## Background
Survey crews map building sites and mountain roads, and carry small communications gear to places that a vehicle can't reach. They need a four-rotor survey and cargo drone that two people bring in a van and set up on the spot.

The maker is a small sheet-metal, machining and plastics shop. It can't lay up composites, and each tool must pay for itself within about 300 drones. It will build 100 drones a year.

## Goals
- Carry a payload of 3 kg, container included. The first load is a tablet of 250 × 175 × 9 mm and a router of 160 × 110 × 32 mm, both reached without tools.
- Hover for 0.31 h with that payload and end with a fifth of the charge left, drawing at most 2.5 kW at 44.4 V.
- Give 90 N of peak thrust at each rotor, for climb and gusts.
- Take off at 18 kg, payload included.
- Cost no more than €8,000 to make.

## Constraints
- Stowed without tools, with payload and antennas in place, it must stand inside a circle of 1.6 m and under 1.0 m of headroom, so that it can be turned round in the van.
- It carries a survey antenna 150 mm across, 0.35 kg, with a 5/8-11 threaded socket. The antenna must sit above the rotors.
- A landing at 2 m/s on hard ground must bend nothing.
- It works outdoors in showers and dust.
- Batteries are changed in the field without tools.
- A person beside it must be able to stop the motors while navigation and radios stay on.

## Design

## What hover, gusts and hard landings ask

At 18 kg each rotor would carry 44 N. Without composites the structure comes out heavier, so I size hover at 51 N a rotor: 4 × 51 / 9.81 = 20.8 kg. The three cases that set sizes are hover, 90 N of peak thrust, and the 2 m/s landing. I estimate the landing at 2,150 N a foot, still to be tested. That slows the drone at 4 × 2,150 / 20.8 = 413 m/s².

## Lifting 3 kg for 0.31 hours

1. **Rotors of 760 mm.** Hover takes 2 N m at 2,650 rpm, or 555 W a shaft and about 2.5 kW from the battery. For the same thrust, power rises as diameter falls. Rotors of 600 mm would take about 3.2 kW and hover for 0.25 h.

2. **Motors 850 mm from the centre.** The discs' inner edges lie 470 mm out, 220 mm clear of the body's round rim, so the wash passes beside the body.

3. **Direct-drive outrunners, 8318 class.** They are rated at 2.2 N m against 2.0 in hover, and at 3.7 peak against 3.6 at full thrust. A gearbox would add wear and save nothing here. Of the two 6901 bearings, the lower one takes the 90 N, against a shoulder in the base.

4. **Two 22.2 V, 22 Ah packs in series, left and right.** 44.4 × 22 × 0.8 / 2,500 = 0.31 h. One 44.4 V pack would be a 5.1 kg lift through one door. The upper pack's minus stands 22 V above ground, so an isolator on each battery socket parts the pack's data port from the bus.

5. **Hinged blades in PA6-GF30.** They fold back along the arm in the van. The mould for one blade is about half as long as one for a whole propeller, which serves the cost aim.

## Getting 1.9 m of arms into a 1.6 m circle

6. **Arms that fold sideways by 90°.** Spread, the motor leads reach 0.95 m from the centre, a 1.9 m circle even with the blades folded. Folding down fails: the arm reaches 498 mm beyond the fold, and the tubes are only 465 mm above the ground. Folding up fails too, since the leads' loop would stand at about 1.03 m. Folded sideways, the outermost point is 0.72 m out. Removable arms would fit, but leave four loose pieces.

7. **A hinge with two locks.** An 8 mm pin stands beside the tube, and a toggle latch on the other side draws machined faces together. The latch holds 1,600 N × 0.053 m = 85 N m against folding. Thrust puts 90 × 0.468 = 42 N m of bending on the joint, and a key takes shear and twist off the latch. A sprung bolt is the second lock, and also holds the folded arm.

8. **Butted root tubes.** In a landing the foot pushes up at 500 mm, while about 1.1 kg of motor and propeller pulls down with 450 N at 850 mm. At the outer clamp, 220 mm out, that leaves 2,150 × 0.28 − 450 × 0.63 = 319 N m.
   - A 30 × 1.2 mm tube there would see 424 MPa, too close to the roughly 500 MPa yield of 7075-T6 for a landing force that is only estimated.
   - With a 3 mm wall it sees 204 MPa.
   - Inboard the bore widens to a 1.2 mm wall at 160 mm, where 319 × 48 / 108 = 142 N m gives 189 MPa. Widened at 194 mm, the tube would see 608 MPa and bend if the motor gave no relief.

9. **Metal carries, plastic covers.** Two 2.5 mm plates of 7075, 71 mm apart, hold the root tubes in milled clamps. A load-bearing shell would need composites. The ASA shells keep weather out and carry no flight load, so 1.6 mm is enough.

## Landing, cargo and a clear sky

10. **Legs under the arms.** The feet stand about 0.5 m from the centre; a skid under the body would be half as wide. The drone also stands on these legs when folded. The feet are solid PA12.

11. **A sheet-metal box on two tubes.** Rubber bushes isolate it. Foam cradles hold the tablet and router, with about 150 mm free above. The box clears the ground by about 75 mm at its hinges.

12. **Antenna on a tower, compass on a mast.** The antenna's seat is about 150 mm above the blades. The compass is 0.4 m above the power board, with stainless screws near it.

## Power and leads that must fold

- Three sleeved phase leads lie coiled in each root tube and pay out 41 mm when the arm folds. Plugs part them at the fold and at the tip.
- The power board feeds four 80 A speed controllers. Switches in their return open when the stop loop opens, while the 12 V and 5 V supplies stay on.
- The switch on the lid opens the loop, and so does a guarded switch on the hand controller, through the control receiver. When the signal is lost, the receiver leaves the loop as it was. The crew tries the switch before each flight.
- Leads to the lid have service loops, so that it lifts before unplugging.
- The flight controller stands on four dampers of 0.5 N/mm. With 0.11 kg that gives 21 Hz, against 44 Hz from the rotors in hover.

## Making 100 a year

- **Shells:** thermoformed ASA on one-sided tools, then routed. Injection tools of this size would not pay back over 300 drones. The deck has 4° of draft.
- **Plates, lid, trays, box:** laser-cut aluminium, bent where needed with an inner radius of one thickness.
- **Hinges, clamps, mounts, hubs:** milled aluminium. All four arms fold the same way round, so one pair of hinge halves serves them all.
- **Arm tubes, legs, rails, mast:** sawn aluminium tube with drilled holes. The root tubes are also bored.
- **Motor base, bell, pins, shafts:** turned. Pins and shafts are hardened 420 stainless.
- **Battery doors, door frames, feet, port cover:** PA12 powder printing, which makes sockets, knuckles and sprung claws without tools.
- **Blades, tower, horn collars:** moulded. The tower needs bosses inside as well as a shaped outside.
- **Bought:** motor stators, windings and magnets, bearings, controllers, packs, sockets, isolators, radios, latches, captive screws, box hinges.

## Order of assembly and service

1. Lower plate: speed controllers, clamps, trays with battery sockets, door frames, power board.
2. Root tubes with their leads, then the upper plate with radios and flight controller.
3. Lower shell with seam strip and aerials, hangers, upper shell.
4. Collars and hinge forks, then each complete arm, its pin and latch.
5. Lid with tower, mast and antennas.
6. Box, with sealant in its corners and the foam strip on its flanges, then rails, batteries and doors; propellers last.

In service, twelve screws free the lid. Each battery sits behind one captive hand screw and a sprung claw.

## Check against the brief

| Target | Verdict |
|---|---|
| 3 kg payload, reached without tools | Access met: two hand screws open the box. The box, about 1.5 kg, and the first load, 0.82 kg, stay under 3 kg. Lift to be tested: hover's 4 × 51 N counts all 3 kg, but that thrust is calculated |
| 0.31 h at 2.5 kW, 44.4 V | To be tested: the calculation gives 0.31 h with no margin |
| 90 N a rotor | To be tested: the calculation asks 3.6 of the motor's 3.7 N m |
| 18 kg | Missed: about 20.8 kg, the price of aluminium. To the buyer: may it stay 2.8 kg over? |
| €8,000 | Not costed, nor is the payback of the tools for shells, blades, tower and collars over 300 drones; both must be worked out before release. Served by formed shells, aluminium tube, half-length blade tools and shared hinges |
| 1.6 m circle, 1.0 m high, no tools | Met: 1.44 m and 0.83 m |
| Antenna above rotors | Met: its seat is about 150 mm above the blades |
| 2 m/s landing | To be tested: the root tubes' 204 MPa counts on the motor's 450 N; without that relief they would see 204 × 602 / 319 = 385 MPa, still below yield |
| Showers and dust | To be tested: the strip round the box's door stays squeezed, by the sum below, and sealant, which isn't in the model yet, must fill the box's corners. The body needs the test too: its battery doors' gaskets are open for 44 mm at the hinges, to drain |
| Battery change without tools | Met: a hand screw and a claw free each pack |
| Motor stop | Met while the control signal holds, missed when it is lost: the circuit stops only the motors, and the hand controller opens it from outside the rotors, which reach 850 + 380 = 1,230 mm from the centre. The lid's switch alone would miss it: a hand reaches it through the 442 mm gap between two turning rotors |

Weak spots, accepted where no remedy or test is named:
- Pierced feet with socket walls of 4 mm would see an estimated 39 MPa of tension in a landing, in nylon that bears 42 to 48. So the feet are solid, with 8 mm round the leg. The toe's 2,150 × 0.026 = 56 N m then asks 14 MPa of the wedge, 30 mm deep and 26 mm wide, and 12 MPa of the socket.
- Peak current is 145 A, and a blown fuse drops the drone. Fuses of 150 A would stand too close, so the packs have 200 A (145 / 0.75 = 193), with sockets to match.
- At peak thrust each motor rises an estimated 8 mm, a small part of the 150 mm up to the antenna's seat.
- The box's door stands 1.4 mm out on a 2 mm foam strip, which pushes with an estimated 0.1 N/mm. That would bow a flat sheet off the strip. With its edges bent out 10 mm the door bows an estimated 0.4 mm, less than the strip's 0.6 mm of squeeze.
- The compass's top stands 40 mm above the survey antenna's and hides a little sky. The survey fix has to be tested with it in place.
- A pack without an isolated data port would put 22 V on the data bus. The isolators on the battery sockets make such a pack safe.
- While the signal is lost, the hand controller can't stop the motors, and the lid's switch lies between turning rotors. The crew must then keep outside the rotors until they stand still. The drone still needs a stop that works from there without that signal, such as a second radio link into the loop.

The buyer's answer on weight, the costing, that second stop and every open test hold up release; the drop test takes a whole drone, hinges included: without the motor's relief each would bear 2,150 × 0.118 = 254 N m, six times the 42 of thrust. The hinge's pin, bushes and latch must be worked out for that moment before the drop.

design.py (build123d, millimetres) builds the pieces and their assembly, and ends with product, the parts list, where each made piece names the folder of its shop programs. Its other words: bodies: what moves as one, the first standing still; joins: how the copies of a body hold; joints: a tree, each at 0 in the pose drawn; stops: copies that meet at the end of a range; followers: pushed along until they touch; springs: their two ends; cables: drawn only; order: each copy with the way it comes from, and how far; show: about six seconds of the product at work; limbs: a latch, tab or flap that bends as part of its piece; yearly: how many are made in a year; spec: the ratings, loads, sizes and flows of such a product; drives: what moves each axis; tools: tool points with their payload; balances: it walks, flies, swims or balances. Part 1 of 4:

FILE: design.py
"""Four-rotor survey and cargo drone with folding arms."""

import functools
import math

from build123d import *


# Heights in the body and the arms count from the plane of the arm tubes; x of an arm runs outward from the centre.
ARM_ANGLES = (45, 135, 225, 315)  # rear right, rear left, front left, front right
MOTOR_X = 850
ROTOR_R = 380
HEADINGS = (237, 62, 55, 137)
SENSES = (1, -1, 1, -1)  # 1 turns anticlockwise, seen from above

# Screws
CLEAR = {3: 3.4, 4: 4.5, 5: 5.5}
BOLT_FIT = {3: 3.1, 4: 4.1}  # for bolts and rivets in tubes
PITCH = {3: 0.5, 4: 0.7, 5: 0.8}
CAP_HEAD = {3: (5.5, 3, 2.5), 4: (7, 4, 3)}  # ISO 4762: across, high, key
BUTTON_HEAD = {3: (5.7, 1.65, 2), 4: (7.6, 2.2, 2.5), 5: (9.5, 2.75, 3)}  # ISO 7380
LOCK_NUT = {3: (5.5, 2.4, 4), 4: (7, 3.2, 5)}  # ISO 10511: across flats, hexagon, over all
CLINCH_NUT = {3: (6.3, 1.5, 4.2), 4: (7.9, 2, 5.4)}  # across, high, shank
CAPTIVE, LOCK_TURNS = {3: (6, 11, 4), 4: (7, 14, 5)}, 10 * 360  # captive panel screws: ferrule's shank, knob across, knob high
RIVETS_SET = {3.2: (6.5, 1.1, 4.4), 4: (8.4, 1.7, 5.8)}  # blind rivets: head, crown, bulb
DOWEL_D, DOWEL_L, DOWEL_SLIP = 3, 5, 3.1  # a spring pin, driven to the floor of its hole, clocks a clamp on its tube
LEAD_IN, EDGE = 0.5, 1  # chamfers: at fits, and on turned fittings
EDGE_BREAK = 0.25  # on the open edges of the lid and the box's panels; cut, but left out of the solids

SHELL_WALL, SHELL_SEAM = 1.6, 2
STRIP_FIN, STRIP_LAP, STRIP_T, STRIP_BACK = 3, 9, 1.5, 7  # sponge T-strip: its fin is squeezed in the seam and its lap lies behind both edges
SAUCER_R, SAUCER_RIM, SAUCER_H = 250, 96, 73  # outer radius; half axes of the elliptic rim
HORN_ROWS = ((205, 50), (262, 41), (312, 20))  # x, radius
HORN_START, HORN_TIP, HORN_END, HORN_BLEND = 195, 314, 322, 40
DECK_PLAN, DECK_H, DECK_EDGE = (179, 199, 141, 131, 40), 82, 6  # plan: half width, half length, ends of the straights, corner
BELLY_PLAN, BELLY_H, BELLY_EDGE = (178, 190, 140, 130, 45), 85, 15
DECK_DRAFT, DECK_ROOT = 4, 4
HATCH_INSET = 33
VENT_L, VENT_W, VENT_PITCH, VENT_MESH = 50, 8, 16, (50, 60, 0.3)
VENT_GROUPS = [(sx * 116, sy * 90) for sx in (-1, 1) for sy in (-1, 1)]
VENTS = [(x + k * VENT_PITCH, y) for x, y in VENT_GROUPS for k in (-1, 0, 1)]
AERIAL_Z, AERIAL_H, AERIAL_T = -18, 15, 0.4  # film aerials inside the nose and the tail, 45 clear of the frame's plates
DATA_AERIAL_L, DATA_AERIALS, CONTROL_AERIAL_L, CONTROL_AERIALS = 100, (260, 100), 45, (285, 75)  # length, bearings
OUTLET_X, OUTLET_Z, OUTLET_D = -88, 68, 8
BREATHER_Y, BREATHER_Z, BREATHER_D, BREATHER_TAPE = -112, -68, 6, 0.2
PORT_Z, PORT_W, PORT_H, PORT_PROUD, PORT_BACK, PORT_D = 37, 38, 44, 2.5, 11, 20
PORT_SCREWS, PORT_LUG, PORT_WAIST = [(x, y) for x in (-15, 15) for y in (-17, 17)], 4, 24
COLLAR_D, COLLAR_L, COLLAR_SPIGOT, COLLAR_BORE, CUFF_T, CUFF_GRIP = 38, 8, 6, 29.6, 1.5, 0.3

# Lid and what stands on it
LID_PLAN, LID_T = (170, 190, 134, 124, 35), 1.5
GASKET_T, GASKET_GAP = 2, 1.4  # closed-cell foam, free and squeezed
TOWER_GASKET_T, TOWER_GAP, TOWER_PAD = 1.5, 1, 8  # the tower stands on four pads
LID_Z = DECK_H + GASKET_GAP
LID_TOP = LID_Z + LID_T
LID_SCREWS = [(sx * x, sy * y) for sx in (-1, 1) for sy in (-1, 1) for x, y in ((158, 52), (140, 153), (53, 176))]
TOWER_W, TOWER_L, TOWER_H, TOWER_Y, TOWER_CORNER, TOWER_EDGE = 152, 156, 94, -20, 24, 20
TOWER_WALL, TOWER_FOOT, TOWER_FOOT_T, TOWER_DRAFT, TOWER_BLEND = 2, 14, 3, 2, 2
NECK_W, NECK_L, NECK_H, NECK_EDGE = 72, 84, 165, 3
NECK_BOSS_D, NECK_BOSS_L, NECK_HOLE_L = 8, 8, 6.5
RIB_W, RIB_EDGE, RIB_DRAFT = 33, 7, 1
RIB_ROWS = ((-104, -10), (-101, 92), (-52, 160), (46, 160), (54, -10))  # y, z
TOWER_SCREWS = [(x, TOWER_Y + y) for x in (-83, 83) for y in (-74, 74)]
LAMP_Z, LAMP_D = 11, 5
MAST_LEAD_AT, COAX_AT, TNC_X, LEAD_HOLE = (-44, 22), (44, 10), 36, 11  # the holes pass the leads' plugs
FLANGE_D, FLANGE_T, FLANGE_CIRCLE = 66, 5, 48
GATE_POCKET_D, GATE_POCKET_H = 10, 1  # under the flange, clears the stub of the tower's sprue
STUD_D, STUD_PITCH, STUD_L, STUD_NECK, STUD_RELIEF, STUD_LEAD = 15.875, 25.4 / 11, 15, 12.5, 4, 1.5  # survey thread 5/8-11 UNC
DISH_D, DISH_RIM, DISH_TOP = 150, 44, 70
MAST_AT, MAST_D, MAST_WALL, MAST_L, SOCKET_BORE = (-80, 135), 10, 1, 261, 10.1
SOCKET_D, SOCKET_L, SOCKET_FLANGE, SOCKET_T, SOCKET_CIRCLE, SOCKET_BOLT = 16, 22, 30, 3, 23, 15
SOCKET_ANGLES, SOCKET_OFFSET = (90, 220, 320), 0.8  # uneven holes and a cross bolt off the centre: the compass goes on at one heading only
PUCK_D, PUCK_H = 74, 14
BEACON_AT, BEACON_W, BEACON_H = (-134, 86), 26, 24
SWITCH_AT, SWITCH_W, SWITCH_H = (-148, 23), 20, 10
SPOUT_D, SPOUT_L, SPOUT_HOLE, SWITCH_SPOUT = 5.8, 5, 6, 6  # the beacon's and the switch's leads pass the lid in moulded spouts
SWITCH_LEAD = (SWITCH_AT[0] + SWITCH_SPOUT, SWITCH_AT[1])

PLATE_T, UPPER_Z, LOWER_Z = 2.5, 34, -37  # the plates' inner faces
PLATE_X, PLATE_SIDE, PLATE_TIP, PLATE_TIP_W = 218, 62, 228, 27
UPPER_TOP, LOWER_BOTTOM = UPPER_Z + PLATE_T, LOWER_Z - PLATE_T
POST_D, POST_L, POST_THREAD, POST_EDGE = 8, DECK_H - SHELL_WALL - UPPER_TOP, 8, 0.3
SPIGOT_D, SPIGOT_HOLE = 5, 5.5  # a post's end passes the shell, so that its screw clamps metal
LID_SPIGOT, HANGER_SPIGOT = SHELL_WALL + GASKET_GAP, SHELL_WALL
CLAMP_XS, CLAMP_T, CLAMP_W, CLAMP_BOLT_Y, CLAMP_GAP = (112, 220), 10, 48, 19.5, 0.5
CLAMP_WINDOW, CLAMP_WEB, CLAMP_THREAD, CLAMP_SCREW_Y = 27, 5, 11, 7
PHASE_HOLE_X, GROMMET_D = 92, 20
RISER_Y = -100
ESC_X, ESC_L, ESC_W, ESC_H, ESC_SCREWS = 167, 84, 35, 20, (-27, 27)
BOARD_HALF, BOARD_CORNER, BOARD_T, BOARD_GAP = 66, 76, 2, 10
BOARD_SCREWS = [(x, y) for x in (-36, 36) for y in (-58, 58)]
BOARD_Z = LOWER_BOTTOM - BOARD_GAP
BATTERY_PADS, BATTERY_PAD_HOLE = [(x, y) for x in (-12, 12) for y in (-10, 10)], 5.3
TERMINAL_WASHER_D, TERMINAL_WASHER_T, CONICAL_T, CONICAL_FREE = 10, 1, 0.8, 1.1  # ISO 7089 M5 under JIS B 1251 1L M5
TERMINAL_SEAT = BOARD_Z - BOARD_T - TERMINAL_WASHER_T
PLUG_Y, HARNESS_X, CARGO_X, STOP_X, SIGNAL_AT = -62, 12, -25, 26, (62, 14)  # the board's small plugs; the lid's is at the rear edge
DAMPER_D, DAMPER_H, DAMPER_NECK, DAMPER_LIP = 14, 12, 6, 9  # four of 0.5 N/mm under 0.11 kg: 21 Hz, against 44 Hz of the rotors in hover
DAMPERS = [(x, y) for x in (-36, 36) for y in (-30, 30)]
AUTOPILOT, SLED = (94, 44, 22), (100, 74, PLATE_T)
AUTOPILOT_Z = UPPER_TOP + DAMPER_H + SLED[2]
MODULE_SCREW, UNIT_SEAT = 16, 11  # the speed controllers' and the radios' screws sit this high above the plate
RTK_AT, RTK_SIZE = (0, 100), (60, 40, 14)
RADIO_AT, RADIO_SIZE = (-40, -125), (50, 30, 12)
RECEIVER_AT, RECEIVER_SIZE = (40, -125), (46, 26, 12)
LID_PLUG_AT, LID_PLUG, LEAD_PLUG = (-62, 62), (14, 24, 9), (7, 10, 5)  # one keyed plug parts the stop switch and the beacon from the body

# Battery bays, left and right
PACK_X, PACK_L, PACK_W, PACK_H, PACK_NOSE = 24, 200, 91, 64, 3
TRAY_T, TRAY_W, TRAY_SIDE, TRAY_END, TRAY_END_W, TRAY_X = 1.5, 97, 22, 36, 76, 20
TRAY_WALL_XS, TRAY_EAR_XS, TRAY_EAR_Y, TRAY_EAR_R = (52, 172), (BOARD_SCREWS[3][0], 186), BOARD_SCREWS[3][1], 7
TRAY_WINDOWS, TRAY_WINDOW = (76, 160), (70, 62)
PACK_Z = LOWER_Z + TRAY_T
DOCK_Z, DOCK_L, DOCK_W, DOCK_H, DOCK_NOSE, DOCK_SCREW_Y = 19, 15, 56, 26, (35, 18), 23
DOCK_REACH, DOCK_WALL, DOCK_PLAY, DOCK_FLOAT, CONTACT_D, TERMINAL_D = 14, 2, 0.3, 1.5, 8, 9
DOCK_WINDOW = tuple(size + 2 * DOCK_FLOAT for size in DOCK_NOSE)
ISOLATOR = (13, 34, 9)  # stands on each battery socket
DOOR_X, DOOR_WALL, DOOR_SWING, DOOR_SEAL = 224, 2, 209, 4
RIM_LAND = 1  # the rims of the door and its frame end in a land, not in a feather edge
FRAME_PLAY, FRAME_PILLAR, FRAME_SCREW, FRAME_WINDOW, FRAME_SILL = 0.7, 12, (212, 56), (96, 68), 1
DOOR_PIN_X, DOOR_PIN_Z, DOOR_KNUCKLE, DOOR_LUG, DOOR_PIN_L = 229.5, -49, 3.5, 20, 40
DOOR_LOCK_Z, DOOR_SEAT, DOOR_PAD_Y = 39, 6, 32
CLAW_ROOT, CLAW_T, CLAW_H, CLAW_ROOM, CLAW_HOOK, CLAW_RAMP, CLAW_SWING = 190, 2.5, 20, 1.5, 3.5, 11, 8  # the sprung claw that keeps a pack in
PAD, BAY_PAD_XS, DOOR_PAD_SQUEEZE = (14, 30, 8), (40, 209), 2.5  # foam over the pack and in the door, squeezed by 30 %
SIDE_PAD, SIDE_PAD_Z = (100, 12, 4), 14  # squeezed by a quarter
DOOR_PAD_X = PACK_X + PACK_L + PAD[2] - DOOR_PAD_SQUEEZE

TUBE_D, TUBE_WALL = 30, 1.2
TUBE_R = TUBE_D / 2
STUB_START, FOLD_X, TUBE_END = 104, 382, 878
STUB_WALL, STUB_BORES, STUB_TAPER = 3, (56, 22), 6  # the stub is butted: thick at the outer clamp, bored to the arm's wall at the root and at the fold
DOWEL_FLOOR = TUBE_R - TUBE_WALL + DOWEL_L
PHASE_PLUG_D, PHASE_SOCKET_L, PHASE_PLUG_L, PHASE_SEAT = 16, 12, 10, 16.1  # three-pole plugs part the motor's leads at the fold and at the tip
PHASE_D, COIL_X, COIL_TURNS, COIL_PITCH, COIL_R, COIL_CORE = 4, 114, 4, 52, 9.5, 3.2  # sleeved leads, coiled in the stub: they pay out the 41 that a fold takes and draw it back
BUSH_BORE, BUSH_LIP, BUSH_L, BUSH_SPIGOT = PHASE_SEAT, 2, 6, TUBE_D - 2 * TUBE_WALL - 0.2
HINGE_L, HINGE_FLANGE, HINGE_FLOOR, HINGE_RIVET, HINGE_GRIP = 46, 13, 12, 26, 3.5  # the tubes are glued in; blind rivets leave the bore clear
SLEEVE_R, SLEEVE_FLAT, PAD_Y, PAD_HALF, FLANGE_Y, FLANGE_CORNER = 18, 17, 20.5, 10, 22, 7  # the flange stands above the pad, as a shoulder for the latch
INNER, OUTER = -1, 1  # the fork and the tongue
HINGE_BORE, KNUCKLE_R, KNUCKLE_STOP = {INNER: 22, OUTER: PHASE_SEAT}, {INNER: 8, OUTER: 10}, {INNER: 8.5, OUTER: 10.5}
PIN_D, PIN_Y, KNUCKLE_BLEND = 8, -26, 5.5
TONGUE, FORK, RELIEF_Y, RELIEF_R = 9, 9.1, -13, 3  # half heights of the tongue and of the fork's gap
KEY_Y, KEY_HALF, KEY_H, MOUTH = 13, 4, 3, 1  # the key; the chamfer on the leads' way and on the knuckles' noses
PIVOT_BUSH_D, PIVOT_BUSH_L, PIVOT_FLANGE, PIVOT_FLANGE_T = 10, 7.5, 15, 1  # steel-backed, 7.3 kN each: a landing at 2 m/s asks 5 kN
PIN_HEAD, PIN_HEAD_T, PIN_PLAY, PIN_GROOVE, PIN_SLOT, PIN_TAIL = 12, 2, 0.03, 6, 0.8, 2
FOLD_SWING = 90
STUB_L, TUBE_START = FOLD_X - HINGE_FLOOR - STUB_START, FOLD_X + HINGE_FLOOR
# The second lock: a sprung bolt in the fork drops into the tongue, both spread and folded
BOLT_D, BOLT_PLAY, BOLT_L, BOLT_NOSE, BOLT_TRAVEL, BOLT_HOLE = 6, 0.1, 22, 5, 5.5, 6.2
BOLT_RIB, BOLT_BLEND, BOLT_FLOOR, BOLT_KNOB, BOLT_SLOT, KNOB_NECK, KNOB_NECK_L = 10, 8.5, 43.5, 17, 4.2, 4, 2.5
SPRING_D, SPRING_WIRE, SPRING_COILS, SPRING_FREE, SPRING_L = 5.5, 0.6, 10, 21, BOLT_FLOOR - BOLT_NOSE - BOLT_L
# Adjustable toggle latch: 1600 N at 53 from the pin holds 85 N m; its lever stops 9 degrees past dead centre
LATCH_NOSE, LATCH_HEEL, LATCH_T, LATCH_SCREWS, LEVER_W = 4.5, 28.5, 1.5, (15.5, 23), 13
LATCH_W, LATCH_WIRE, LATCH_PIVOT, LATCH_BAIL_Z, LATCH_THROW, LATCH_TAIL, LATCH_TOP, TRUNNION_D = 24, 4, 7.5, 6.5, 8, 38, 13.5, 7
CATCH_W, CATCH_L, CATCH_T, CATCH_HOOK, CATCH_SCREW, CATCH_PITCH = 20, 17, 2, 4, 12, 14
CATCH_DRAW, LATCH_SWING = 0.03, 137  # the U-bolt's nuts set 0.1 of draw, 800 N; drawn just taut
LATCH_X, CATCH_X = HINGE_FLANGE + LATCH_NOSE, -HINGE_FLANGE - CATCH_HOOK
RING_R, EAR_Y, EAR_SCREW_Y, EAR_BLEND = 17.5, 25, 21, 5.5
STRAP_W, STRAP_EAR, STRAP_BLEND, SADDLE_EAR, SPOT_D = 12, 4, 3.2, 7, 6

# Legs
LEG_X, LEG_SPLAY, LEG_D, LEG_WALL, LEG_TOP, LEG_L = 510, 2, 22, 1, 21, 391
LEG_SADDLE_L, LEG_SEAT, STEM_D, STEM_FLAT, STEM_L, LEG_BOLT = 38, 19, 27, 12.5, 52, 44
FOOT_SOCKET, FOOT_SOCKET_D, FOOT_BOLT, FOOT_W = 24, 38, 12, 26
FOOT_FLOOR, FOOT_SPOT_D = 6, 9  # the socket's floor, and the seats of its cross bolt and nut
FOOT_LOOP = ((1, -8, 15), (-26, -43, 9), (2, -20, 15))  # ankle, toe, heel: x, z, radius
TOE_X, TOE_Z, TOE_R = FOOT_LOOP[1]
ARM_Z = (LEG_TOP + LEG_L - TOE_Z) * math.cos(math.radians(LEG_SPLAY)) - TOE_X * math.sin(math.radians(LEG_SPLAY)) + TOE_R

# Motors, 8318 class; heights from the base's underside
MOUNT_L, MOUNT_TOP, MOUNT_BLOCK, MOUNT_SEAT, MOUNT_SINK = 56, 21, 36, 17, 7.5
MOTOR_SCREWS = [(x, y) for x in (-12.5, 12.5) for y in (-12.5, 12.5)]  # 4 x M4 on a square of 25
SPACER_D, SPACER_L, SPACER_SEAT, SPACER_SINK = 8, 20, 8.2, 1  # each post stands in a recess at both ends
MOTOR_Z = MOUNT_TOP + SPACER_L - 2 * SPACER_SINK
MOTOR_D, MOTOR_H, MOTOR_EDGE, BASE_T, BASE_THREAD = 96, 40, 3.5, 3, 9
BASE_SHOULDER, STATOR_BORE, STATOR_D, STATOR_Z, STATOR_H, SLOTS, POLES = 50, 44, 83, 10, 18, 36, 42
STATOR_TOP = STATOR_Z + STATOR_H
WINDOW_R, WINDOW_W, WINDOW_ARC, WINDOWS = 35, 12, 26, 6
BEARING_BORE, BEARING_D, BEARING_W, BEARING_SHOULDER = 12, 24, 6, 21  # sealed bearing 6901-2RS
BEARING_SEAT = BEARING_D + 0.02  # room for the retaining compound
BEARING_ZS = (STATOR_Z - BEARING_W, STATOR_TOP - BEARING_W)
AIR_GAP, MAGNET_T, FLUX_T = 0.5, 3, 1.5
FLUX_R = STATOR_D / 2 + AIR_GAP + MAGNET_T + FLUX_T
BELL_SKIRT, BELL_STEP, BELL_ROOF, BOSS_D, BOSS_TOP = 4, 2, 37, 40, 45
HEAD_ROOT = 0.5  # the radius under the head of a hardened pin or shaft
SHAFT_HEAD, SHAFT_HEAD_T, SHAFT_PRESS, RING_D, RING_BORE, WASHER_T = 16, 3, 0.03, 15.5, 12.1, 1.5
SHAFT_PLAY, SHAFT_EDGE = 0.06, 0.3  # of its head in the hub; chamfer
CLIP_GROOVE, CLIP_SLOT, CLIP_T = 11.5, 1.1, 1  # DIN 471, 12 x 1
CLIP_Z = BEARING_ZS[0] - WASHER_T - CLIP_T

# Propellers; heights from the hub's underside
PIVOT_X, HUB_R, HUB_T, HUB_BLOCK, HUB_CIRCLE, HUB_SEAT, CAP_T = 30, 16, 10, 16, 26, 8.5, 4
SHIM_T, SHIM_R, SHIM_REACH, SHIM_TIP = 1, 13, 36, 7
ROOT_T, ROOT_R, ROOT_BORE, SLEEVE_D, SLEEVE_BORE = 6, 13, 8.2, 8, 5.2
CORD, GLAND_D, GLAND_H, ROOT_PLAY = 2, 13.5, 1.3, 0.3  # an O-ring 8 x 2, squeezed by a fifth, gives each blade its friction
BLADE_Z = HUB_T + ROOT_PLAY + SHIM_T + ROOT_T / 2
HUB_TOP = BLADE_Z + ROOT_T / 2 + SHIM_T
BLADE_SWING, BLADE_STOWED = 90, 80
# From the pivot: x, y and z of the leading edge, y and z of the trailing edge, edge thickness, crown
BLADE_ROWS = ((16, 14, 0, -14, 0, ROOT_T, 0), (44, 18, 0, -26, -6, 2.4, 3.3), (72, 22, 4, -44, -12, 1.2, 4.8), (ROTOR_R - PIVOT_X, 11, 2, -16, -1, 1, 1.6))

# Cargo box and its rails
RAIL_X, RAIL_D, RAIL_WALL, RAIL_L, RAIL_BOLT_Y, RAIL_GRIP = 72, 12, 1, 310, 150, 0.15
HANGER_Y, BRACKET_Y, HANGER_T, HANGER_DROP, HANGER_R, HANGER_BORE = 140, 128, 8, 12, 11, 16
HANGER_W, HANGER_FOOT, HANGER_SCREW, HANGER_BLEND = 42, 4, 17, 3
HANGER_POSTS = [(sx * RAIL_X + dx, sy * HANGER_Y) for sx in (-1, 1) for sy in (-1, 1) for dx in (-HANGER_SCREW, HANGER_SCREW)]
BRACKET_SCREWS = [(x, math.copysign(BRACKET_Y, y)) for x, y in HANGER_POSTS]
RAIL_Z = -BELLY_H - HANGER_DROP
BOX_W, BOX_L, BOX_H, BOX_T, BOX_FLANGE = 260, 300, 274, 1, 16
BOX_Z = RAIL_Z - HANGER_DROP - BOX_H / 2  # its middle
RIVET_D, RIVET_HOLE, RIVET_EDGE = 3.2, 3.3, 10
BOX_SEAL, BOX_LIP = (248, 270, 4), 10  # the foam strip behind the door: outside and width; the door's bent edges
SIDE_RIVETS, FRONT_RIVETS = (-130, 0, 130), (-105, 0, 105)
ROOF_LOCKS, LEAF_XS, BOX_SWING = (-27, 27), (-109, 109), 100  # the door's screws, and its hinges with their stop
LEAF_W, LEAF_T, LEAF_PIN, LEAF_KNUCKLE, DOOR_RIVETS, FLOOR_RIVETS = 12, 1, 2, 5, (20, 29), (12, 21)
PANEL_W, PANEL_H, PANEL_T, PANEL_Z = 222, 224, 0.5, -9
PATCH_XS, PATCH_Z, PATCH_SIZE = (-88, -56), 117, (20, 24, 8)
BOX_LEAD_AT, BOX_GROMMET = (-108, -132), 10
CRADLE_YS, CRADLE_W, CRADLE_H, CRADLE_T = (-66, -22, 22, 66), 230, 120, 8
CRADLE_CORNER, CRADLE_GRIP, SLOT_CORNER = 6, 1, 2
TABLET, TABLET_Z, ROUTER, ROUTER_Z = (175, 250, 9), 85, (110, 160, 32), 38

BASE = (Align.CENTER, Align.CENTER, Align.MIN)
TOP = (Align.CENTER, Align.CENTER, Align.MAX)


# ---------------------------------------------------------------- shared outlines
def octagon(plan, inset=0):
    """The eight-sided plan of the deck, the belly and the lid."""
    half_x, half_y, end_x, end_y, corner = plan
    with BuildSketch() as sketch:
        Polygon((half_x, -end_y), (half_x, end_y), (end_x, half_y), (-end_x, half_y), (-half_x, end_y), (-half_x, -end_y), (-end_x, -half_y), (end_x, -half_y), align=None)
        fillet(sketch.vertices(), corner)
        if inset:
            offset(amount=-inset)
    return sketch.sketch


def belt(*circles):
    """The outline of a belt drawn anticlockwise round circles (x, y, radius)."""
    pairs = list(zip(circles, circles[1:] + circles[:1]))
    normals = [math.atan2(b[1] - a[1], b[0] - a[0]) - math.acos((a[2] - b[2]) / math.dist(a[:2], b[:2])) for a, b in pairs]

    def on(circle, angle):
        return circle[0] + circle[2] * math.cos(angle), circle[1] + circle[2] * math.sin(angle)

    with BuildSketch() as sketch:
        with BuildLine():
            for (a, b), this, following in zip(pairs, normals, normals[1:] + normals[:1]):
                Line(on(a, this), on(b, this))
                ThreePointArc(on(b, this), on(b, this + (following - this) % math.tau / 2), on(b, following))
        make_face()
    return sketch.sketch


def turned(*points):
    """A solid of revolution about z through (radius, z) points."""
    with BuildPart() as part:
        with BuildSketch(Plane.XZ):
            Polygon(*points, align=None)
        revolve(axis=Axis.Z)
    return part.part


def on_arm(angle, x, y=0):
    """Where a point of an arm lies in the body's plan."""
    point = Vector(x, y).rotate(Axis.Z, angle)
    return point.X, point.Y


def on_circle(diameter, count, start=0):
    return [on_arm(start + 360 * k / count, diameter / 2) for k in range(count)]


# ---------------------------------------------------------------- body shell
@functools.cache
def saucer(wall=0):
    with BuildPart() as part:
        with BuildSketch(Plane.XZ):
            Rectangle(SAUCER_R - SAUCER_RIM, 2 * (SAUCER_H - wall), align=(Align.MIN, Align.CENTER))
            with Locations((SAUCER_R - SAUCER_RIM, 0)):
                Ellipse(SAUCER_RIM - wall, SAUCER_H - wall)
        revolve(axis=Axis.Z)
    return part.part


def horn_radius(x, wall=0):
    arc = Edge.make_three_point_arc(*HORN_ROWS)
    return arc.arc_center.Y + math.sqrt((arc.radius - wall) ** 2 - (x - arc.arc_center.X) ** 2)


def horn_side(wall):
    """Half a horn's plan."""
    root, middle, end = [(x, horn_radius(x, wall)) for x in (HORN_START, HORN_ROWS[1][0], HORN_END)]
    with BuildSketch() as sketch:
        with BuildLine():
            ThreePointArc(root, middle, end)
            Polyline(end, (HORN_END, 0), (HORN_START, 0), root)
        make_face()
    return sketch.sketch


@functools.cache
def cushion(wall):
    """The saucer with the four horns that blend into the arms."""
    with BuildPart() as part:
        add(saucer(wall))
        for angle in ARM_ANGLES:
            plane = Plane.XY.rotated((0, 0, angle))
            with BuildSketch(plane):
                add(horn_side(wall))
            revolve(axis=Axis((0, 0, 0), plane.x_dir))
        fillet(part.edges().filter_by(GeomType.BSPLINE), HORN_BLEND + wall)
    return part.part


@functools.cache
def half_body(plan, height, edge, wall):
    """The upper half of the cushion with its raised deck; with a wall, the room inside."""
    with BuildPart() as deck:
        extrude(octagon(plan, wall), amount=height - wall, taper=DECK_DRAFT)
        fillet(deck.faces().sort_by(Axis.Z)[-1].edges(), edge - wall)
    with BuildPart() as part:
        add(cushion(wall))
        split(bisect_by=Plane.XY)
        add(deck.part)
        fillet([e for e in part.edges(Select.NEW) if e.center().Z > SAUCER_H / 4], DECK_ROOT + wall)
    return part.part


def shell_trim(back=0):
    """The plan to which both shells are trimmed: door openings and horn mouths."""
    with BuildSketch() as sketch:
        Rectangle(2 * (HORN_TIP - back), 2 * (HORN_TIP - back), rotation=ARM_ANGLES[0])
        with Locations((DOOR_X - back + SAUCER_H, 0), (back - DOOR_X - SAUCER_H, 0)):
            Rectangle(2 * SAUCER_H, 1.2 * SAUCER_R, mode=Mode.SUBTRACT)
    return sketch.sketch


def waist(wall):
    """The cushion's plan at the seam."""
    with BuildSketch() as horn:
        add(horn_side(wall))
        mirror(about=Plane.XZ)
    with BuildSketch() as sketch:
        Circle(SAUCER_R - wall)
        with PolarLocations(0, len(ARM_ANGLES), ARM_ANGLES[0]):
            add(horn.sketch)
        fillet([v for v in sketch.vertices() if abs(v.Y) > 1 and math.hypot(v.X, v.Y) < SAUCER_R + 1], HORN_BLEND + wall)
    return sketch.sketch


def seam_strip(start, end):
    """The length of T-strip between two bearings, as it is bent into the seam."""
    with BuildPart() as strip:
        for outside, inside, back, height in ((0.2, SHELL_WALL, 0, STRIP_FIN), (SHELL_WALL, SHELL_WALL + STRIP_T, STRIP_BACK, STRIP_LAP)):
            with BuildSketch():
                add(waist(outside))
                add(waist(inside), mode=Mode.SUBTRACT)
                add(shell_trim(back), mode=Mode.INTERSECT)
                Polygon((0, 0), on_arm(start, 2 * HORN_END), on_arm(end, 2 * HORN_END), align=None, mode=Mode.INTERSECT)
            extrude(amount=height / 2, both=True)
    return strip.part


def make_aerial(length):
    arc = math.degrees(length / SAUCER_R)
    with BuildPart() as film:
        with BuildSketch(Plane.XZ.rotated((0, 0, -arc / 2))):
            with Locations((SAUCER_R - SAUCER_RIM, 0)):
                Ellipse(SAUCER_RIM - SHELL_WALL, SAUCER_H - SHELL_WALL)
                Ellipse(SAUCER_RIM - SHELL_WALL - AERIAL_T, SAUCER_H - SHELL_WALL - AERIAL_T, mode=Mode.SUBTRACT)
            with Locations((SAUCER_R, AERIAL_Z)):
                Rectangle(SAUCER_RIM, AERIAL_H, mode=Mode.INTERSECT)
        revolve(axis=Axis.Z, revolution_arc=arc)
    return film.part


def on_saucer(x, z):
    """The plane that touches the saucer's front at x and z."""
    out = SAUCER_RIM * math.sqrt(1 - (z / SAUCER_H) ** 2)
    radius = SAUCER_R - SAUCER_RIM + out
    way = Vector(x, -math.sqrt(radius**2 - x**2)) / radius
    return Plane(way * radius + Vector(0, 0, z), x_dir=(-way.Y, way.X, 0), z_dir=way * (out / SAUCER_RIM**2) + Vector(0, 0, z / SAUCER_H**2))


LEAN = math.tan(math.radians(DECK_DRAFT))
PORT = on_saucer(0, PORT_Z)
OUTLET = Plane((OUTLET_X, OUTLET_Z * LEAN - DECK_PLAN[1], OUTLET_Z), x_dir=(1, 0, 0), z_dir=(0, -1, LEAN))
BREATHER = Plane((-BREATHER_Z * LEAN - BELLY_PLAN[0], BREATHER_Y, BREATHER_Z), x_dir=(0, 1, 0), z_dir=(-1, 0, -LEAN))
PLUG_SEATS = (on_saucer(-83, 7), on_saucer(-88, 48))


def make_upper_shell():
    with BuildPart() as shell:
        add(half_body(DECK_PLAN, DECK_H, DECK_EDGE, 0))
        add(half_body(DECK_PLAN, DECK_H, DECK_EDGE, SHELL_WALL), mode=Mode.SUBTRACT)
        extrude(Plane.XY.offset(SHELL_SEAM / 2) * shell_trim(), amount=2 * DECK_H, mode=Mode.INTERSECT)
        extrude(octagon(DECK_PLAN, HATCH_INSET), amount=2 * DECK_H, mode=Mode.SUBTRACT)
        with Locations(*[(x, y, DECK_H) for x, y in LID_SCREWS]):
            Cylinder(SPIGOT_HOLE / 2, 3 * SHELL_WALL, mode=Mode.SUBTRACT)
        with Locations(PORT):
            Cylinder(PORT_D / 2, PORT_BACK * 2, mode=Mode.SUBTRACT)
            with Locations(*PORT_SCREWS):
                Cylinder(CLEAR[3] / 2, PORT_BACK * 2, mode=Mode.SUBTRACT)
        with Locations(OUTLET):
            Cylinder(OUTLET_D / 2, 4 * SHELL_WALL, mode=Mode.SUBTRACT)
    return shell.part


def make_lower_shell():
    with BuildPart() as shell:
        add(half_body(BELLY_PLAN, BELLY_H, BELLY_EDGE, 0))
        add(half_body(BELLY_PLAN, BELLY_H, BELLY_EDGE, SHELL_WALL), mode=Mode.SUBTRACT)
        extrude(Plane.XY.offset(SHELL_SEAM / 2) * shell_trim(), amount=2 * BELLY_H, mode=Mode.INTERSECT)
        with Locations(*[(x, y, BELLY_H) for x, y in HANGER_POSTS]):
            Cylinder(SPIGOT_HOLE / 2, 3 * SHELL_WALL, mode=Mode.SUBTRACT)
        with BuildSketch(Plane.XY.offset(BELLY_H)):
            with Locations(*VENTS):
                SlotOverall(VENT_L, VENT_W, rotation=90)
        extrude(amount=2 * SHELL_WALL, both=True, mode=Mode.SUBTRACT)
        with Locations(Rot(180, 0, 0) * BREATHER.location):
            Cylinder(BREATHER_D / 2, 4 * SHELL_WALL, mode=Mode.SUBTRACT)
    return shell.part


def make_port_cover():
    """Blanks a spare opening in the nose."""
    with BuildPart() as cover:
        with BuildSketch(Plane.XY.offset(PORT_PROUD)):
            RectangleRounded(PORT_W, PORT_H, PORT_LUG)
            with Locations((-PORT_W / 2, 0), (PORT_W / 2, 0)):
                SlotOverall(PORT_WAIST, 2 * PORT_LUG, rotation=90, mode=Mode.SUBTRACT)
            with Locations((0, PORT_H / 2)):
                Circle(PORT_LUG)
        extrude(amount=-PORT_BACK)
        chamfer(cover.faces().sort_by(Axis.Z)[-1].edges(), LEAD_IN)
        add(PORT.to_local_coords(saucer()), mode=Mode.SUBTRACT)
        with Locations(*PORT_SCREWS):
            Hole(CLEAR[3] / 2)
    return cover.part


def make_port_backing():
    with BuildPart() as backing:
        with BuildSketch():
            RectangleRounded(PORT_W, PORT_H, PORT_LUG)
            Circle(PORT_D / 2, mode=Mode.SUBTRACT)
            with Locations(*PORT_SCREWS):
                Circle(1.15, mode=Mode.SUBTRACT)  # pilots for 2.9 tapping screws
        extrude(amount=-PORT_BACK)
        add(PORT.to_local_coords(saucer(SHELL_WALL)), mode=Mode.INTERSECT)
    return backing.part


def make_horn_collar():
    """Seals a horn's mouth round the stub; its cuff draws both shells onto its spigot."""
    spigot = round(horn_radius(HORN_TIP, SHELL_WALL), 1)
    tip, lip = (round(horn_radius(x) - CUFF_GRIP, 1) for x in (HORN_TIP, HORN_TIP - COLLAR_SPIGOT))
    with BuildPart() as collar:
        add(turned((0, -COLLAR_SPIGOT), (spigot, -COLLAR_SPIGOT), (spigot, 0), (tip, 0), (lip, -COLLAR_SPIGOT), (lip + CUFF_T, -COLLAR_SPIGOT),
                   (COLLAR_D / 2, COLLAR_L / 2), (COLLAR_D / 2, COLLAR_L), (0, COLLAR_L)))
        fillet(collar.edges().group_by(Axis.Z)[-1], 1.5)
        Hole(COLLAR_BORE / 2)
    return collar.part


# ---------------------------------------------------------------- lid, tower and mast
def lid_opening():
    with BuildSketch() as sketch:
        with Locations((0, TOWER_Y)):
            RectangleRounded(TOWER_W - 20, TOWER_L - 20, TOWER_CORNER)
    return sketch.sketch


def tower_foot():
    with BuildSketch() as sketch:
        with Locations((0, TOWER_Y)):
            RectangleRounded(TOWER_W + 2 * TOWER_FOOT, TOWER_L + TOWER_FOOT + 2, 8)
    return sketch.sketch


SOCKET_HOLES = [on_arm(angle, SOCKET_CIRCLE / 2) for angle in SOCKET_ANGLES]
MAST_HOLES = [(MAST_AT[0] + x, MAST_AT[1] + y) for x, y in SOCKET_HOLES]
MAST_BOLTS = (SOCKET_BOLT - SOCKET_T, MAST_L + SOCKET_T - SOCKET_BOLT)


def make_lid():
    with BuildPart() as lid:
        with BuildSketch():
            add(octagon(LID_PLAN))
            add(lid_opening(), mode=Mode.SUBTRACT)
            with Locations(*LID_SCREWS):
                Circle(CLEAR[3] / 2, mode=Mode.SUBTRACT)
            with Locations(*TOWER_SCREWS):
                Circle(CLINCH_NUT[4][2] / 2, mode=Mode.SUBTRACT)
            with Locations(*MAST_HOLES):
                Circle(CLINCH_NUT[3][2] / 2, mode=Mode.SUBTRACT)
            with Locations(BEACON_AT, SWITCH_LEAD):
                Circle(SPOUT_HOLE / 2, mode=Mode.SUBTRACT)
        extrude(amount=LID_T)
    return lid.part


def make_lid_gasket():
    with BuildPart() as gasket:
        with BuildSketch():
            add(octagon(LID_PLAN, 3))
            add(octagon(DECK_PLAN, HATCH_INSET), mode=Mode.SUBTRACT)
            with Locations(*LID_SCREWS):
                Circle(SPIGOT_HOLE / 2, mode=Mode.SUBTRACT)
        extrude(amount=GASKET_T)
    return gasket.part


def make_tower_gasket():
    with BuildPart() as gasket:
        with BuildSketch():
            add(tower_foot())
            add(lid_opening(), mode=Mode.SUBTRACT)
            with Locations(*TOWER_SCREWS):
                Circle(TOWER_PAD / 2 + 0.5, mode=Mode.SUBTRACT)
        extrude(amount=TOWER_GASKET_T)
    return gasket.part


def tower_body(wall):
    """The rounded housing, its neck and the rib along it; with a wall, the room inside."""
    with BuildPart() as housing:
        with BuildSketch():
            with Locations((0, TOWER_Y)):
                RectangleRounded(TOWER_W - 2 * wall, TOWER_L - 2 * wall, TOWER_CORNER - wall)
        extrude(amount=TOWER_H - wall, taper=TOWER_DRAFT)
        fillet(housing.faces().sort_by(Axis.Z)[-1].edges(), TOWER_EDGE - wall)
    with BuildPart() as rib:
        with BuildSketch(Plane.YZ) as side:
            Polygon(*RIB_ROWS[::-1], align=None)
            fillet(side.vertices().filter_by(lambda v: abs(v.Y - RIB_ROWS[1][1]) < 1), 70)
            fillet(side.vertices().group_by(Axis.Y)[-1], 12)
            if wall:
                offset(amount=-wall)
        extrude(amount=RIB_W, both=True)
        with BuildSketch(Plane.XZ):
            Trapezoid(RIB_W - 2 * wall, NECK_H, 90 - RIB_DRAFT, align=(Align.CENTER, Align.MIN))
        extrude(amount=TOWER_L, both=True, mode=Mode.INTERSECT)
        fillet([e for e in rib.edges() if abs(e.center().X) > RIB_W / 4 and e.center().Z > 0], RIB_EDGE - wall)
        split(bisect_by=Plane.XY)
    with BuildPart() as body:
        add(housing.part)
        with BuildSketch():
            RectangleRounded(NECK_W - 2 * wall, NECK_L - 2 * wall, TOWER_CORNER - wall)
        extrude(amount=NECK_H - wall, taper=TOWER_DRAFT)
        fillet(body.edges(Select.NEW), TOWER_BLEND + wall)
        fillet(body.faces().sort_by(Axis.Z)[-1].edges(), NECK_EDGE - wall)
        add(rib.part)
        if not wall:
            fillet([e for e in body.edges(Select.NEW) if e.center().Z > 1], TOWER_BLEND)
    return body.part


LAMP = Plane((0, RIB_ROWS[0][0] + 3.5, LAMP_Z), x_dir=(1, 0, 0), z_dir=(0, -1, 0))
FLANGE_HOLES = on_circle(FLANGE_CIRCLE, 4, 45)


def tower_moulding():
    with BuildPart() as tower:
        extrude(tower_foot(), amount=TOWER_FOOT_T)
        add(tower_body(0))
        fillet([e for e in tower.edges(Select.NEW) if e.center().Z > 1], TOWER_WALL / 2)
        add(tower_body(TOWER_WALL), mode=Mode.SUBTRACT)
        with Locations(*TOWER_SCREWS):
            Cylinder(TOWER_PAD / 2, TOWER_GAP, align=TOP)
            Hole(CLEAR[4] / 2, TOWER_FOOT_T)
        with Locations(*[(x, y, NECK_H) for x, y in FLANGE_HOLES]):
            Cone(NECK_BOSS_D / 2 - 0.2, NECK_BOSS_D / 2, NECK_BOSS_L, align=TOP)
            Hole(2, NECK_HOLE_L)  # for M3 heat-set inserts
        with Locations((*MAST_LEAD_AT, TOWER_H), (*COAX_AT, TOWER_H)):
            Hole(LEAD_HOLE / 2, 4 * TOWER_WALL)
    return tower.part


def make_tower():
    with BuildPart() as tower:
        add(tower_moulding())
        with Locations(LAMP):
            Cylinder(LAMP_D / 2, 8, mode=Mode.SUBTRACT)
    return tower.part


def make_antenna_flange():
    neck, stud, end = STUD_NECK / 2, STUD_D / 2, FLANGE_T + STUD_L
    with BuildPart() as flange:
        add(turned((0, 0), (FLANGE_D / 2, 0), (FLANGE_D / 2, FLANGE_T - EDGE), (FLANGE_D / 2 - EDGE, FLANGE_T), (neck, FLANGE_T), (neck, FLANGE_T + STUD_RELIEF),
                   (stud, FLANGE_T + STUD_RELIEF), (stud, end - STUD_LEAD), (stud - STUD_LEAD, end), (0, end)))
        Cylinder(GATE_POCKET_D / 2, GATE_POCKET_H, align=BASE, mode=Mode.SUBTRACT)
        with Locations(*FLANGE_HOLES):
            Hole(CLEAR[3] / 2)
    return flange.part


def make_dish_base():
    """Survey antenna, the cast ground plane with its TNC socket."""
    with BuildPart() as base:
        with BuildSketch(Plane.XZ):
            with BuildLine():
                Polyline((DISH_D / 2, DISH_RIM - 2), (DISH_D / 2, DISH_RIM + 2), (0, DISH_RIM + 2), (0, STUD_L + 4), (STUD_D / 2, STUD_L + 4), (STUD_D / 2, 0), (18, 0), (19, 10))
                Spline((19, 10), (33, 27), (DISH_D / 2, DISH_RIM - 2), tangents=((0.2, 1), (1, 0.25)))
            make_face()
        revolve(axis=Axis.Z)
        with Locations((TNC_X, 0, 18)):
            Cylinder(4.5, 15, align=BASE)
    return base.part


def make_dish_radome():
    with BuildPart() as radome:
        with BuildSketch(Plane.XZ):
            with BuildLine():
                Polyline((0, DISH_TOP), (0, DISH_RIM + 2), (DISH_D / 2, DISH_RIM + 2), (DISH_D / 2 - 1, DISH_RIM + 5))
                TangentArc((0, DISH_TOP), (DISH_D / 2 - 1, DISH_RIM + 5), tangent=(1, 0))
            make_face()
        revolve(axis=Axis.Z)
    return radome.part


def make_mast_socket():
    bore = SOCKET_BORE / 2
    with BuildPart() as socket:
        add(turned((0, 0), (SOCKET_FLANGE / 2, 0), (SOCKET_FLANGE / 2, SOCKET_T), (SOCKET_D / 2, SOCKET_T), (SOCKET_D / 2, SOCKET_L - EDGE), (SOCKET_D / 2 - EDGE, SOCKET_L),
                   (bore, SOCKET_L), (bore, SOCKET_T), (0, SOCKET_T)))
        with Locations(*SOCKET_HOLES):
            Hole(CLEAR[3] / 2)
        with Locations(Location((0, SOCKET_OFFSET, SOCKET_BOLT), (0, 90, 0))):
            Hole(BOLT_FIT[3] / 2)
    return socket.part


def tube(diameter, wall, length, through=(), one_side=(), aside=0):
    """A length of tube along x. through: (x, d) holes along z, so far aside; one_side: (x, side) dowel holes in the upper or lower wall."""
    with BuildPart() as part:
        with BuildSketch(Plane.YZ):
            Circle(diameter / 2)
            Circle(diameter / 2 - wall, mode=Mode.SUBTRACT)
        extrude(amount=length)
        for x, d in through:
            with Locations((x, aside, 0)):
                Cylinder(d / 2, 2 * diameter, mode=Mode.SUBTRACT)
        for x, side in one_side:
            with Locations((x, 0, 0)):
                Cylinder(DOWEL_SLIP / 2, diameter, align=BASE if side > 0 else TOP, mode=Mode.SUBTRACT)
    return part.part


def make_mast():
    return tube(MAST_D, MAST_WALL, MAST_L, [(x, BOLT_FIT[3]) for x in MAST_BOLTS], aside=SOCKET_OFFSET)


def make_compass_puck():
    with BuildPart() as puck:
        add(turned((0, 0), (PUCK_D / 2 - 14, 0), (PUCK_D / 2, 5), (PUCK_D / 2, PUCK_H), (0, PUCK_H)))
        fillet(puck.edges().group_by(Axis.Z)[-1], 5)
        with Locations(*SOCKET_HOLES):
            Cylinder(1.5, 7, align=BASE, mode=Mode.SUBTRACT)
    return puck.part


def make_beacon():
    with BuildPart() as beacon:
        Box(BEACON_W - 2, BEACON_W - 2, BEACON_H * 2 / 3, align=BASE)
        with Locations((0, 0, BEACON_H)):
            Box(BEACON_W, BEACON_W, BEACON_H / 3, align=TOP)
        fillet(beacon.edges().filter_by(Axis.Z), 3)
        Cylinder(SPOUT_D / 2, SPOUT_L, align=TOP)
    return beacon.part


def make_stop_switch():
    with BuildPart() as switch:
        Box(SWITCH_W, SWITCH_W, SWITCH_H - 2, align=BASE)
        fillet(switch.edges().filter_by(Axis.Z), 2)
        Cylinder(6, SWITCH_H, align=BASE)
        with Locations((SWITCH_SPOUT, 0, 0)):
            Cylinder(SPOUT_D / 2, SPOUT_L, align=TOP)
    return switch.part


# ---------------------------------------------------------------- inner frame
def frame_plate():
    """What both plates share: the outline, the windows beside the arms, and the holes for clamps, door frames and riser."""
    tip = [on_arm(ARM_ANGLES[0], PLATE_TIP, y) for y in (-PLATE_TIP_W, PLATE_TIP_W)]
    quarter = [(PLATE_X, PLATE_SIDE), *tip]
    half = [(x, -y) for x, y in quarter[::-1]] + quarter
    with BuildSketch() as sketch:
        Polygon(*half, *[(-x, -y) for x, y in half], align=None)
        fillet(sketch.vertices(), 6)
        with BuildSketch(mode=Mode.SUBTRACT) as corners:
            for sx in (-1, 1):
                for sy in (-1, 1):
                    points = [(sx * x, sy * y) for x, y in ((110, 70), (202, 70), (172, 132))]
                    Polygon(*points[:: sx * sy], align=None)
            fillet(corners.vertices(), 6)
        with Locations((126, 0), (-126, 0)):
            RectangleRounded(148, 76, 10, mode=Mode.SUBTRACT)
        with Locations(*[on_arm(a, x, y) for a in ARM_ANGLES for x in CLAMP_XS for y in (-CLAMP_BOLT_Y, CLAMP_BOLT_Y)]):
            Circle(CLEAR[4] / 2, mode=Mode.SUBTRACT)
        with Locations(*[(sx * FRAME_SCREW[0], sy * FRAME_SCREW[1]) for sx in (-1, 1) for sy in (-1, 1)]):
            Circle(CLEAR[3] / 2, mode=Mode.SUBTRACT)
        with Locations((0, RISER_Y)):
            Circle(GROMMET_D / 2, mode=Mode.SUBTRACT)
    return sketch.sketch


ESC_HOLES = [on_arm(a, ESC_X + x) for a in ARM_ANGLES for x in ESC_SCREWS]
TRAY_SCREWS = [(sx * TRAY_EAR_XS[1], sy * TRAY_EAR_Y) for sx in (-1, 1) for sy in (-1, 1)]
CLAMP_SCREWS = [on_arm(a, x, y) for a in ARM_ANGLES for x in CLAMP_XS for y in (-CLAMP_SCREW_Y, CLAMP_SCREW_Y)]
MODULE_HOLES = [(x + dx, y) for x, y in (RTK_AT, RADIO_AT, RECEIVER_AT) for dx in (-MODULE_SCREW, MODULE_SCREW)]


def make_lower_plate():
    with BuildPart() as plate:
        with BuildSketch():
            add(frame_plate())
            RectangleRounded(40, 44, 8, mode=Mode.SUBTRACT)  # for the battery terminals
            with Locations((0, 124)):
                RectangleRounded(84, 88, 10, mode=Mode.SUBTRACT)
            with Locations((0, -144)):
                RectangleRounded(84, 48, 10, mode=Mode.SUBTRACT)
            with Locations(*[on_arm(a, PHASE_HOLE_X) for a in ARM_ANGLES]):
                Circle(GROMMET_D / 2, mode=Mode.SUBTRACT)
            with Locations(*ESC_HOLES):
                Circle(CLINCH_NUT[3][2] / 2, mode=Mode.SUBTRACT)
            with Locations(*HANGER_POSTS, *BOARD_SCREWS, *TRAY_SCREWS):
                Circle(CLEAR[3] / 2, mode=Mode.SUBTRACT)
        extrude(amount=PLATE_T)
    return plate.part


def make_upper_plate():
    with BuildPart() as plate:
        with BuildSketch():
            add(frame_plate())
            RectangleRounded(54, 100, 10, mode=Mode.SUBTRACT)
            with Locations((0, 146)):
                RectangleRounded(170, 40, 10, mode=Mode.SUBTRACT)
            with Locations((0, -156)):
                RectangleRounded(170, 22, 10, mode=Mode.SUBTRACT)
            with PolarLocations(158, 4, ARM_ANGLES[0]):
                SlotOverall(68, 24, mode=Mode.SUBTRACT)
            with Locations(*MODULE_HOLES):
                Circle(CLINCH_NUT[3][2] / 2, mode=Mode.SUBTRACT)
            with Locations(*LID_SCREWS, *CLAMP_SCREWS):
                Circle(CLEAR[3] / 2, mode=Mode.SUBTRACT)
            with Locations(*DAMPERS):
                Circle(DAMPER_NECK / 2, mode=Mode.SUBTRACT)
        extrude(amount=PLATE_T)
    return plate.part


def clamp_section(height, back):
    """Half a root clamp, seen along the tube."""
    with BuildSketch() as sketch:
        with Locations((0, (height + CLAMP_GAP) / 2)):
            Rectangle(CLAMP_W, height - CLAMP_GAP)
        Circle(TUBE_R, mode=Mode.SUBTRACT)
        low, high = TUBE_R + CLAMP_WEB + 1, height - back
        with Locations((0, (low + high) / 2)):
            RectangleRounded(CLAMP_WINDOW, high - low, 3.5, mode=Mode.SUBTRACT)
    return sketch.sketch


def make_upper_clamp():
    with BuildPart() as clamp:
        with BuildSketch(Plane.YZ):
            add(clamp_section(UPPER_Z, CLAMP_WEB))
        extrude(amount=CLAMP_T / 2, both=True)
        with Locations((0, -CLAMP_BOLT_Y), (0, CLAMP_BOLT_Y)):
            Hole(CLEAR[4] / 2)
        with Locations((0, -CLAMP_SCREW_Y, UPPER_Z), (0, CLAMP_SCREW_Y, UPPER_Z)):
            Hole(1.5, CLAMP_WEB)  # M3: the clamp comes down with the upper plate
    return clamp.part


def make_lower_clamp():
    with BuildPart() as clamp:
        with BuildSketch(Plane.YZ):
            add(clamp_section(-LOWER_Z, CLAMP_WEB - 2))
        extrude(amount=CLAMP_T / 2, both=True)
        for z, way in ((CLAMP_GAP, BASE), (-LOWER_Z, TOP)):
            with Locations((0, -CLAMP_BOLT_Y, z), (0, CLAMP_BOLT_Y, z)):
                Cylinder(2, CLAMP_THREAD, align=way, mode=Mode.SUBTRACT)  # M4
        Cylinder(DOWEL_D / 2, DOWEL_FLOOR, align=BASE, mode=Mode.SUBTRACT)
    return clamp.part


def post(spigot):
    top = POST_L + spigot
    with BuildPart() as part:
        Cylinder(POST_D / 2, POST_L, align=BASE)
        Cylinder(SPIGOT_D / 2, top, align=BASE)
        chamfer(part.edges().group_by(Axis.Z)[0] + part.edges().group_by(Axis.Z)[-1], POST_EDGE)
        for z, way in ((0, BASE), (top, TOP)):
            with Locations((0, 0, z)):
                Cylinder(1.5, POST_THREAD, align=way, mode=Mode.SUBTRACT)  # M3
    return part.part


def make_lid_post():
    return post(LID_SPIGOT)


def make_hanger_post():
    return post(HANGER_SPIGOT)

def make_power_board():
    with BuildPart() as board:
        with BuildSketch():
            Rectangle(2 * BOARD_HALF, 2 * BOARD_HALF)
            Rectangle(2 * BOARD_CORNER, 2 * BOARD_CORNER, rotation=45, mode=Mode.INTERSECT)
            with Locations(*BOARD_SCREWS):
                Circle(1.6, mode=Mode.SUBTRACT)
            with Locations(*BATTERY_PADS):
                Circle(BATTERY_PAD_HOLE / 2, mode=Mode.SUBTRACT)
        extrude(amount=BOARD_T)
    return board.part


def make_speed_controller():
    """Its back lies on z = 0; the fins point down."""
    with BuildPart() as esc:
        Box(ESC_L, ESC_W, ESC_H, align=TOP)
        fillet(esc.edges().filter_by(Axis.Z), 3)
        with Locations((6, 0, -ESC_H)), GridLocations(1, 4.5, 1, 7):
            Box(ESC_L, 2.5, 10, mode=Mode.SUBTRACT)
        with Locations(*[Location((x, 0, -ESC_H), (180, 0, 0)) for x in ESC_SCREWS]):
            CounterBoreHole(CLEAR[3] / 2, SPOT_D / 2, ESC_H - UNIT_SEAT)
    return esc.part


def make_sled():
    with BuildPart() as sled:
        with BuildSketch():
            RectangleRounded(*SLED[:2], 8)
            RectangleRounded(60, 26, 6, mode=Mode.SUBTRACT)
            with Locations(*DAMPERS):
                Circle(DAMPER_NECK / 2, mode=Mode.SUBTRACT)
        extrude(amount=SLED[2])
    return sled.part


def make_damper():
    """A hollow ball; its two necks are pulled through the plates."""
    neck, lip, seat = DAMPER_NECK / 2, DAMPER_LIP / 2, DAMPER_H / 2
    with BuildPart() as damper:
        with Locations((0, 0, seat)):
            Sphere(DAMPER_D / 2)
        Box(DAMPER_D, DAMPER_D, DAMPER_H, align=BASE, mode=Mode.INTERSECT)
        add(turned((0, -PLATE_T - 1.5), (neck, -PLATE_T - 1.5), (lip, -PLATE_T), (neck, -PLATE_T), (neck, 0), (lip, 0), (lip, seat), (0, seat)))
        mirror(about=Plane.XY.offset(seat))
        with Locations((0, 0, seat)):
            Sphere(seat - 0.5, mode=Mode.SUBTRACT)
        Hole(neck / 2)
    return damper.part


def make_autopilot():
    length, width, height = AUTOPILOT
    with BuildPart() as unit:
        Box(length, width, height - 6, align=BASE)
        Box(width - 6, width - 6, height, align=BASE)  # the sensor block
        fillet(unit.edges().filter_by(Axis.Z), 3)
        with Locations((-34, 0, height - 6), (34, 0, height - 6)), GridLocations(8, 18, 2, 2):
            Box(4.5, 13, 8, mode=Mode.SUBTRACT)  # keyed sockets
    return unit.part


def make_module(size):
    """A boxed radio with a keyed socket in its side."""
    with BuildPart() as unit:
        Box(*size, align=BASE)
        fillet(unit.edges().filter_by(Axis.Z), 3)
        with Locations((-MODULE_SCREW, 0, size[2]), (MODULE_SCREW, 0, size[2])):
            CounterBoreHole(CLEAR[3] / 2, SPOT_D / 2, size[2] - UNIT_SEAT)
        with Locations((0, size[1] / 2, size[2] / 2)):
            Box(13, 6, 4.5, mode=Mode.SUBTRACT)
    return unit.part


# ---------------------------------------------------------------- battery bays
TRAY_FLAT_Y, TRAY_FLAT_X = TRAY_W / 2 - TRAY_T, TRAY_X + 2 * TRAY_T  # where the bends begin


def tray_floor():
    with BuildSketch() as sketch:
        with Locations((TRAY_FLAT_X, 0)):
            Rectangle(PLATE_X - 1 - TRAY_FLAT_X, 2 * TRAY_FLAT_Y, align=(Align.MIN, Align.CENTER))
        with Locations(*[(x, 0) for x in TRAY_EAR_XS]):
            SlotCenterToCenter(2 * TRAY_EAR_Y, 2 * TRAY_EAR_R, rotation=90)
            with Locations((0, -TRAY_EAR_Y), (0, TRAY_EAR_Y)):
                Circle(CLEAR[3] / 2, mode=Mode.SUBTRACT)
        with Locations(*[(x, 0) for x in TRAY_WINDOWS]):
            RectangleRounded(*TRAY_WINDOW, 8, mode=Mode.SUBTRACT)
    return sketch.sketch


def flange(origin, outward, length, height, t):
    """A flange bent up from the edge of a sheet that lies on z = 0, with an inner radius of one thickness."""
    out = Vector(outward)
    with BuildPart() as part:
        with BuildSketch(Plane(origin, x_dir=out, z_dir=out.cross(Vector(0, 0, 1)))):
            with Locations((0, 2 * t)):
                Circle(2 * t)
                Circle(t, mode=Mode.SUBTRACT)
            Rectangle(2 * t, 2 * t, align=Align.MIN, mode=Mode.INTERSECT)
            with Locations((t, 2 * t)):
                Rectangle(t, height - 2 * t, align=Align.MIN)
        extrude(amount=length / 2, both=True)
    return part.part


def make_battery_tray():
    start, end = TRAY_WALL_XS
    with BuildPart() as tray:
        extrude(tray_floor(), amount=TRAY_T)
        for side in (-1, 1):
            add(flange(((start + end) / 2, side * TRAY_FLAT_Y, 0), (0, side, 0), end - start, TRAY_SIDE, TRAY_T))
        add(flange((TRAY_FLAT_X, 0, 0), (-1, 0, 0), TRAY_END_W, TRAY_END, TRAY_T))
        with BuildSketch(Plane.YZ.offset(TRAY_X)):
            with Locations((0, DOCK_Z)):
                RectangleRounded(*DOCK_WINDOW, 4)
                with Locations((-DOCK_SCREW_Y, 0), (DOCK_SCREW_Y, 0)):
                    Circle(CLEAR[3] / 2)
        extrude(amount=TRAY_T, mode=Mode.SUBTRACT)
    return tray.part


CONTACT_YS = [y for _, y in BATTERY_PADS[:2]]
TERMINAL_X, TERMINAL_DROP = BATTERY_PADS[-1][0] - TRAY_X, LOWER_Z + DOCK_Z - BOARD_Z


def shroud(play=0):
    """The rim of the battery socket's nose; with play, the groove for it in the pack."""
    with BuildSketch() as sketch:
        RectangleRounded(*[size + 2 * play for size in DOCK_NOSE], DOCK_WALL + 1 + play)
        RectangleRounded(*[size - 2 * (DOCK_WALL + play) for size in DOCK_NOSE], 1, mode=Mode.SUBTRACT)
    return sketch.sketch


def contacts():
    """Two poles, and four data pins between them."""
    with BuildSketch() as sketch:
        with Locations(*[(y, 0) for y in CONTACT_YS]):
            Circle(CONTACT_D / 2)
        with GridLocations(4, 4, 2, 2):
            Circle(0.75)
    return sketch.sketch


def make_dock():
    """Blind-mate battery socket; its flange lies on z = 0 and its nose points along +z. The shroud finds the pack before the pins do."""
    floor = PACK_X - TRAY_X
    with BuildPart() as dock:
        Box(DOCK_W, DOCK_H, DOCK_L, align=TOP)
        Box(*DOCK_NOSE, floor, align=BASE)
        fillet(dock.edges().filter_by(Axis.Z), DOCK_WALL + 1)
        extrude(Plane.XY.offset(floor) * shroud(), amount=DOCK_REACH)
        chamfer(dock.faces().sort_by(Axis.Z)[-1].outer_wire().edges(), EDGE)
        extrude(Plane.XY.offset(floor) * contacts(), amount=DOCK_REACH - 4)
        with Locations((-DOCK_SCREW_Y, 0), (DOCK_SCREW_Y, 0)):
            Hole(1.5, 7)
        with Locations(*[Location((y, -TERMINAL_DROP, TERMINAL_X), (90, 0, 0)) for y in CONTACT_YS]):  # the power board is screwed to two terminal posts
            Cylinder(TERMINAL_D / 2, TERMINAL_DROP, align=TOP)
            Hole(2.5, 10)
    return dock.part


def make_terminal_spring_washer():
    """Drawn free. The screw presses it flat, and it keeps the board on the post as the laminate settles."""
    bore, rim = BATTERY_PAD_HOLE / 2, TERMINAL_WASHER_D / 2
    return turned((bore, CONICAL_FREE - CONICAL_T), (rim, 0), (rim, CONICAL_T), (bore, CONICAL_FREE))
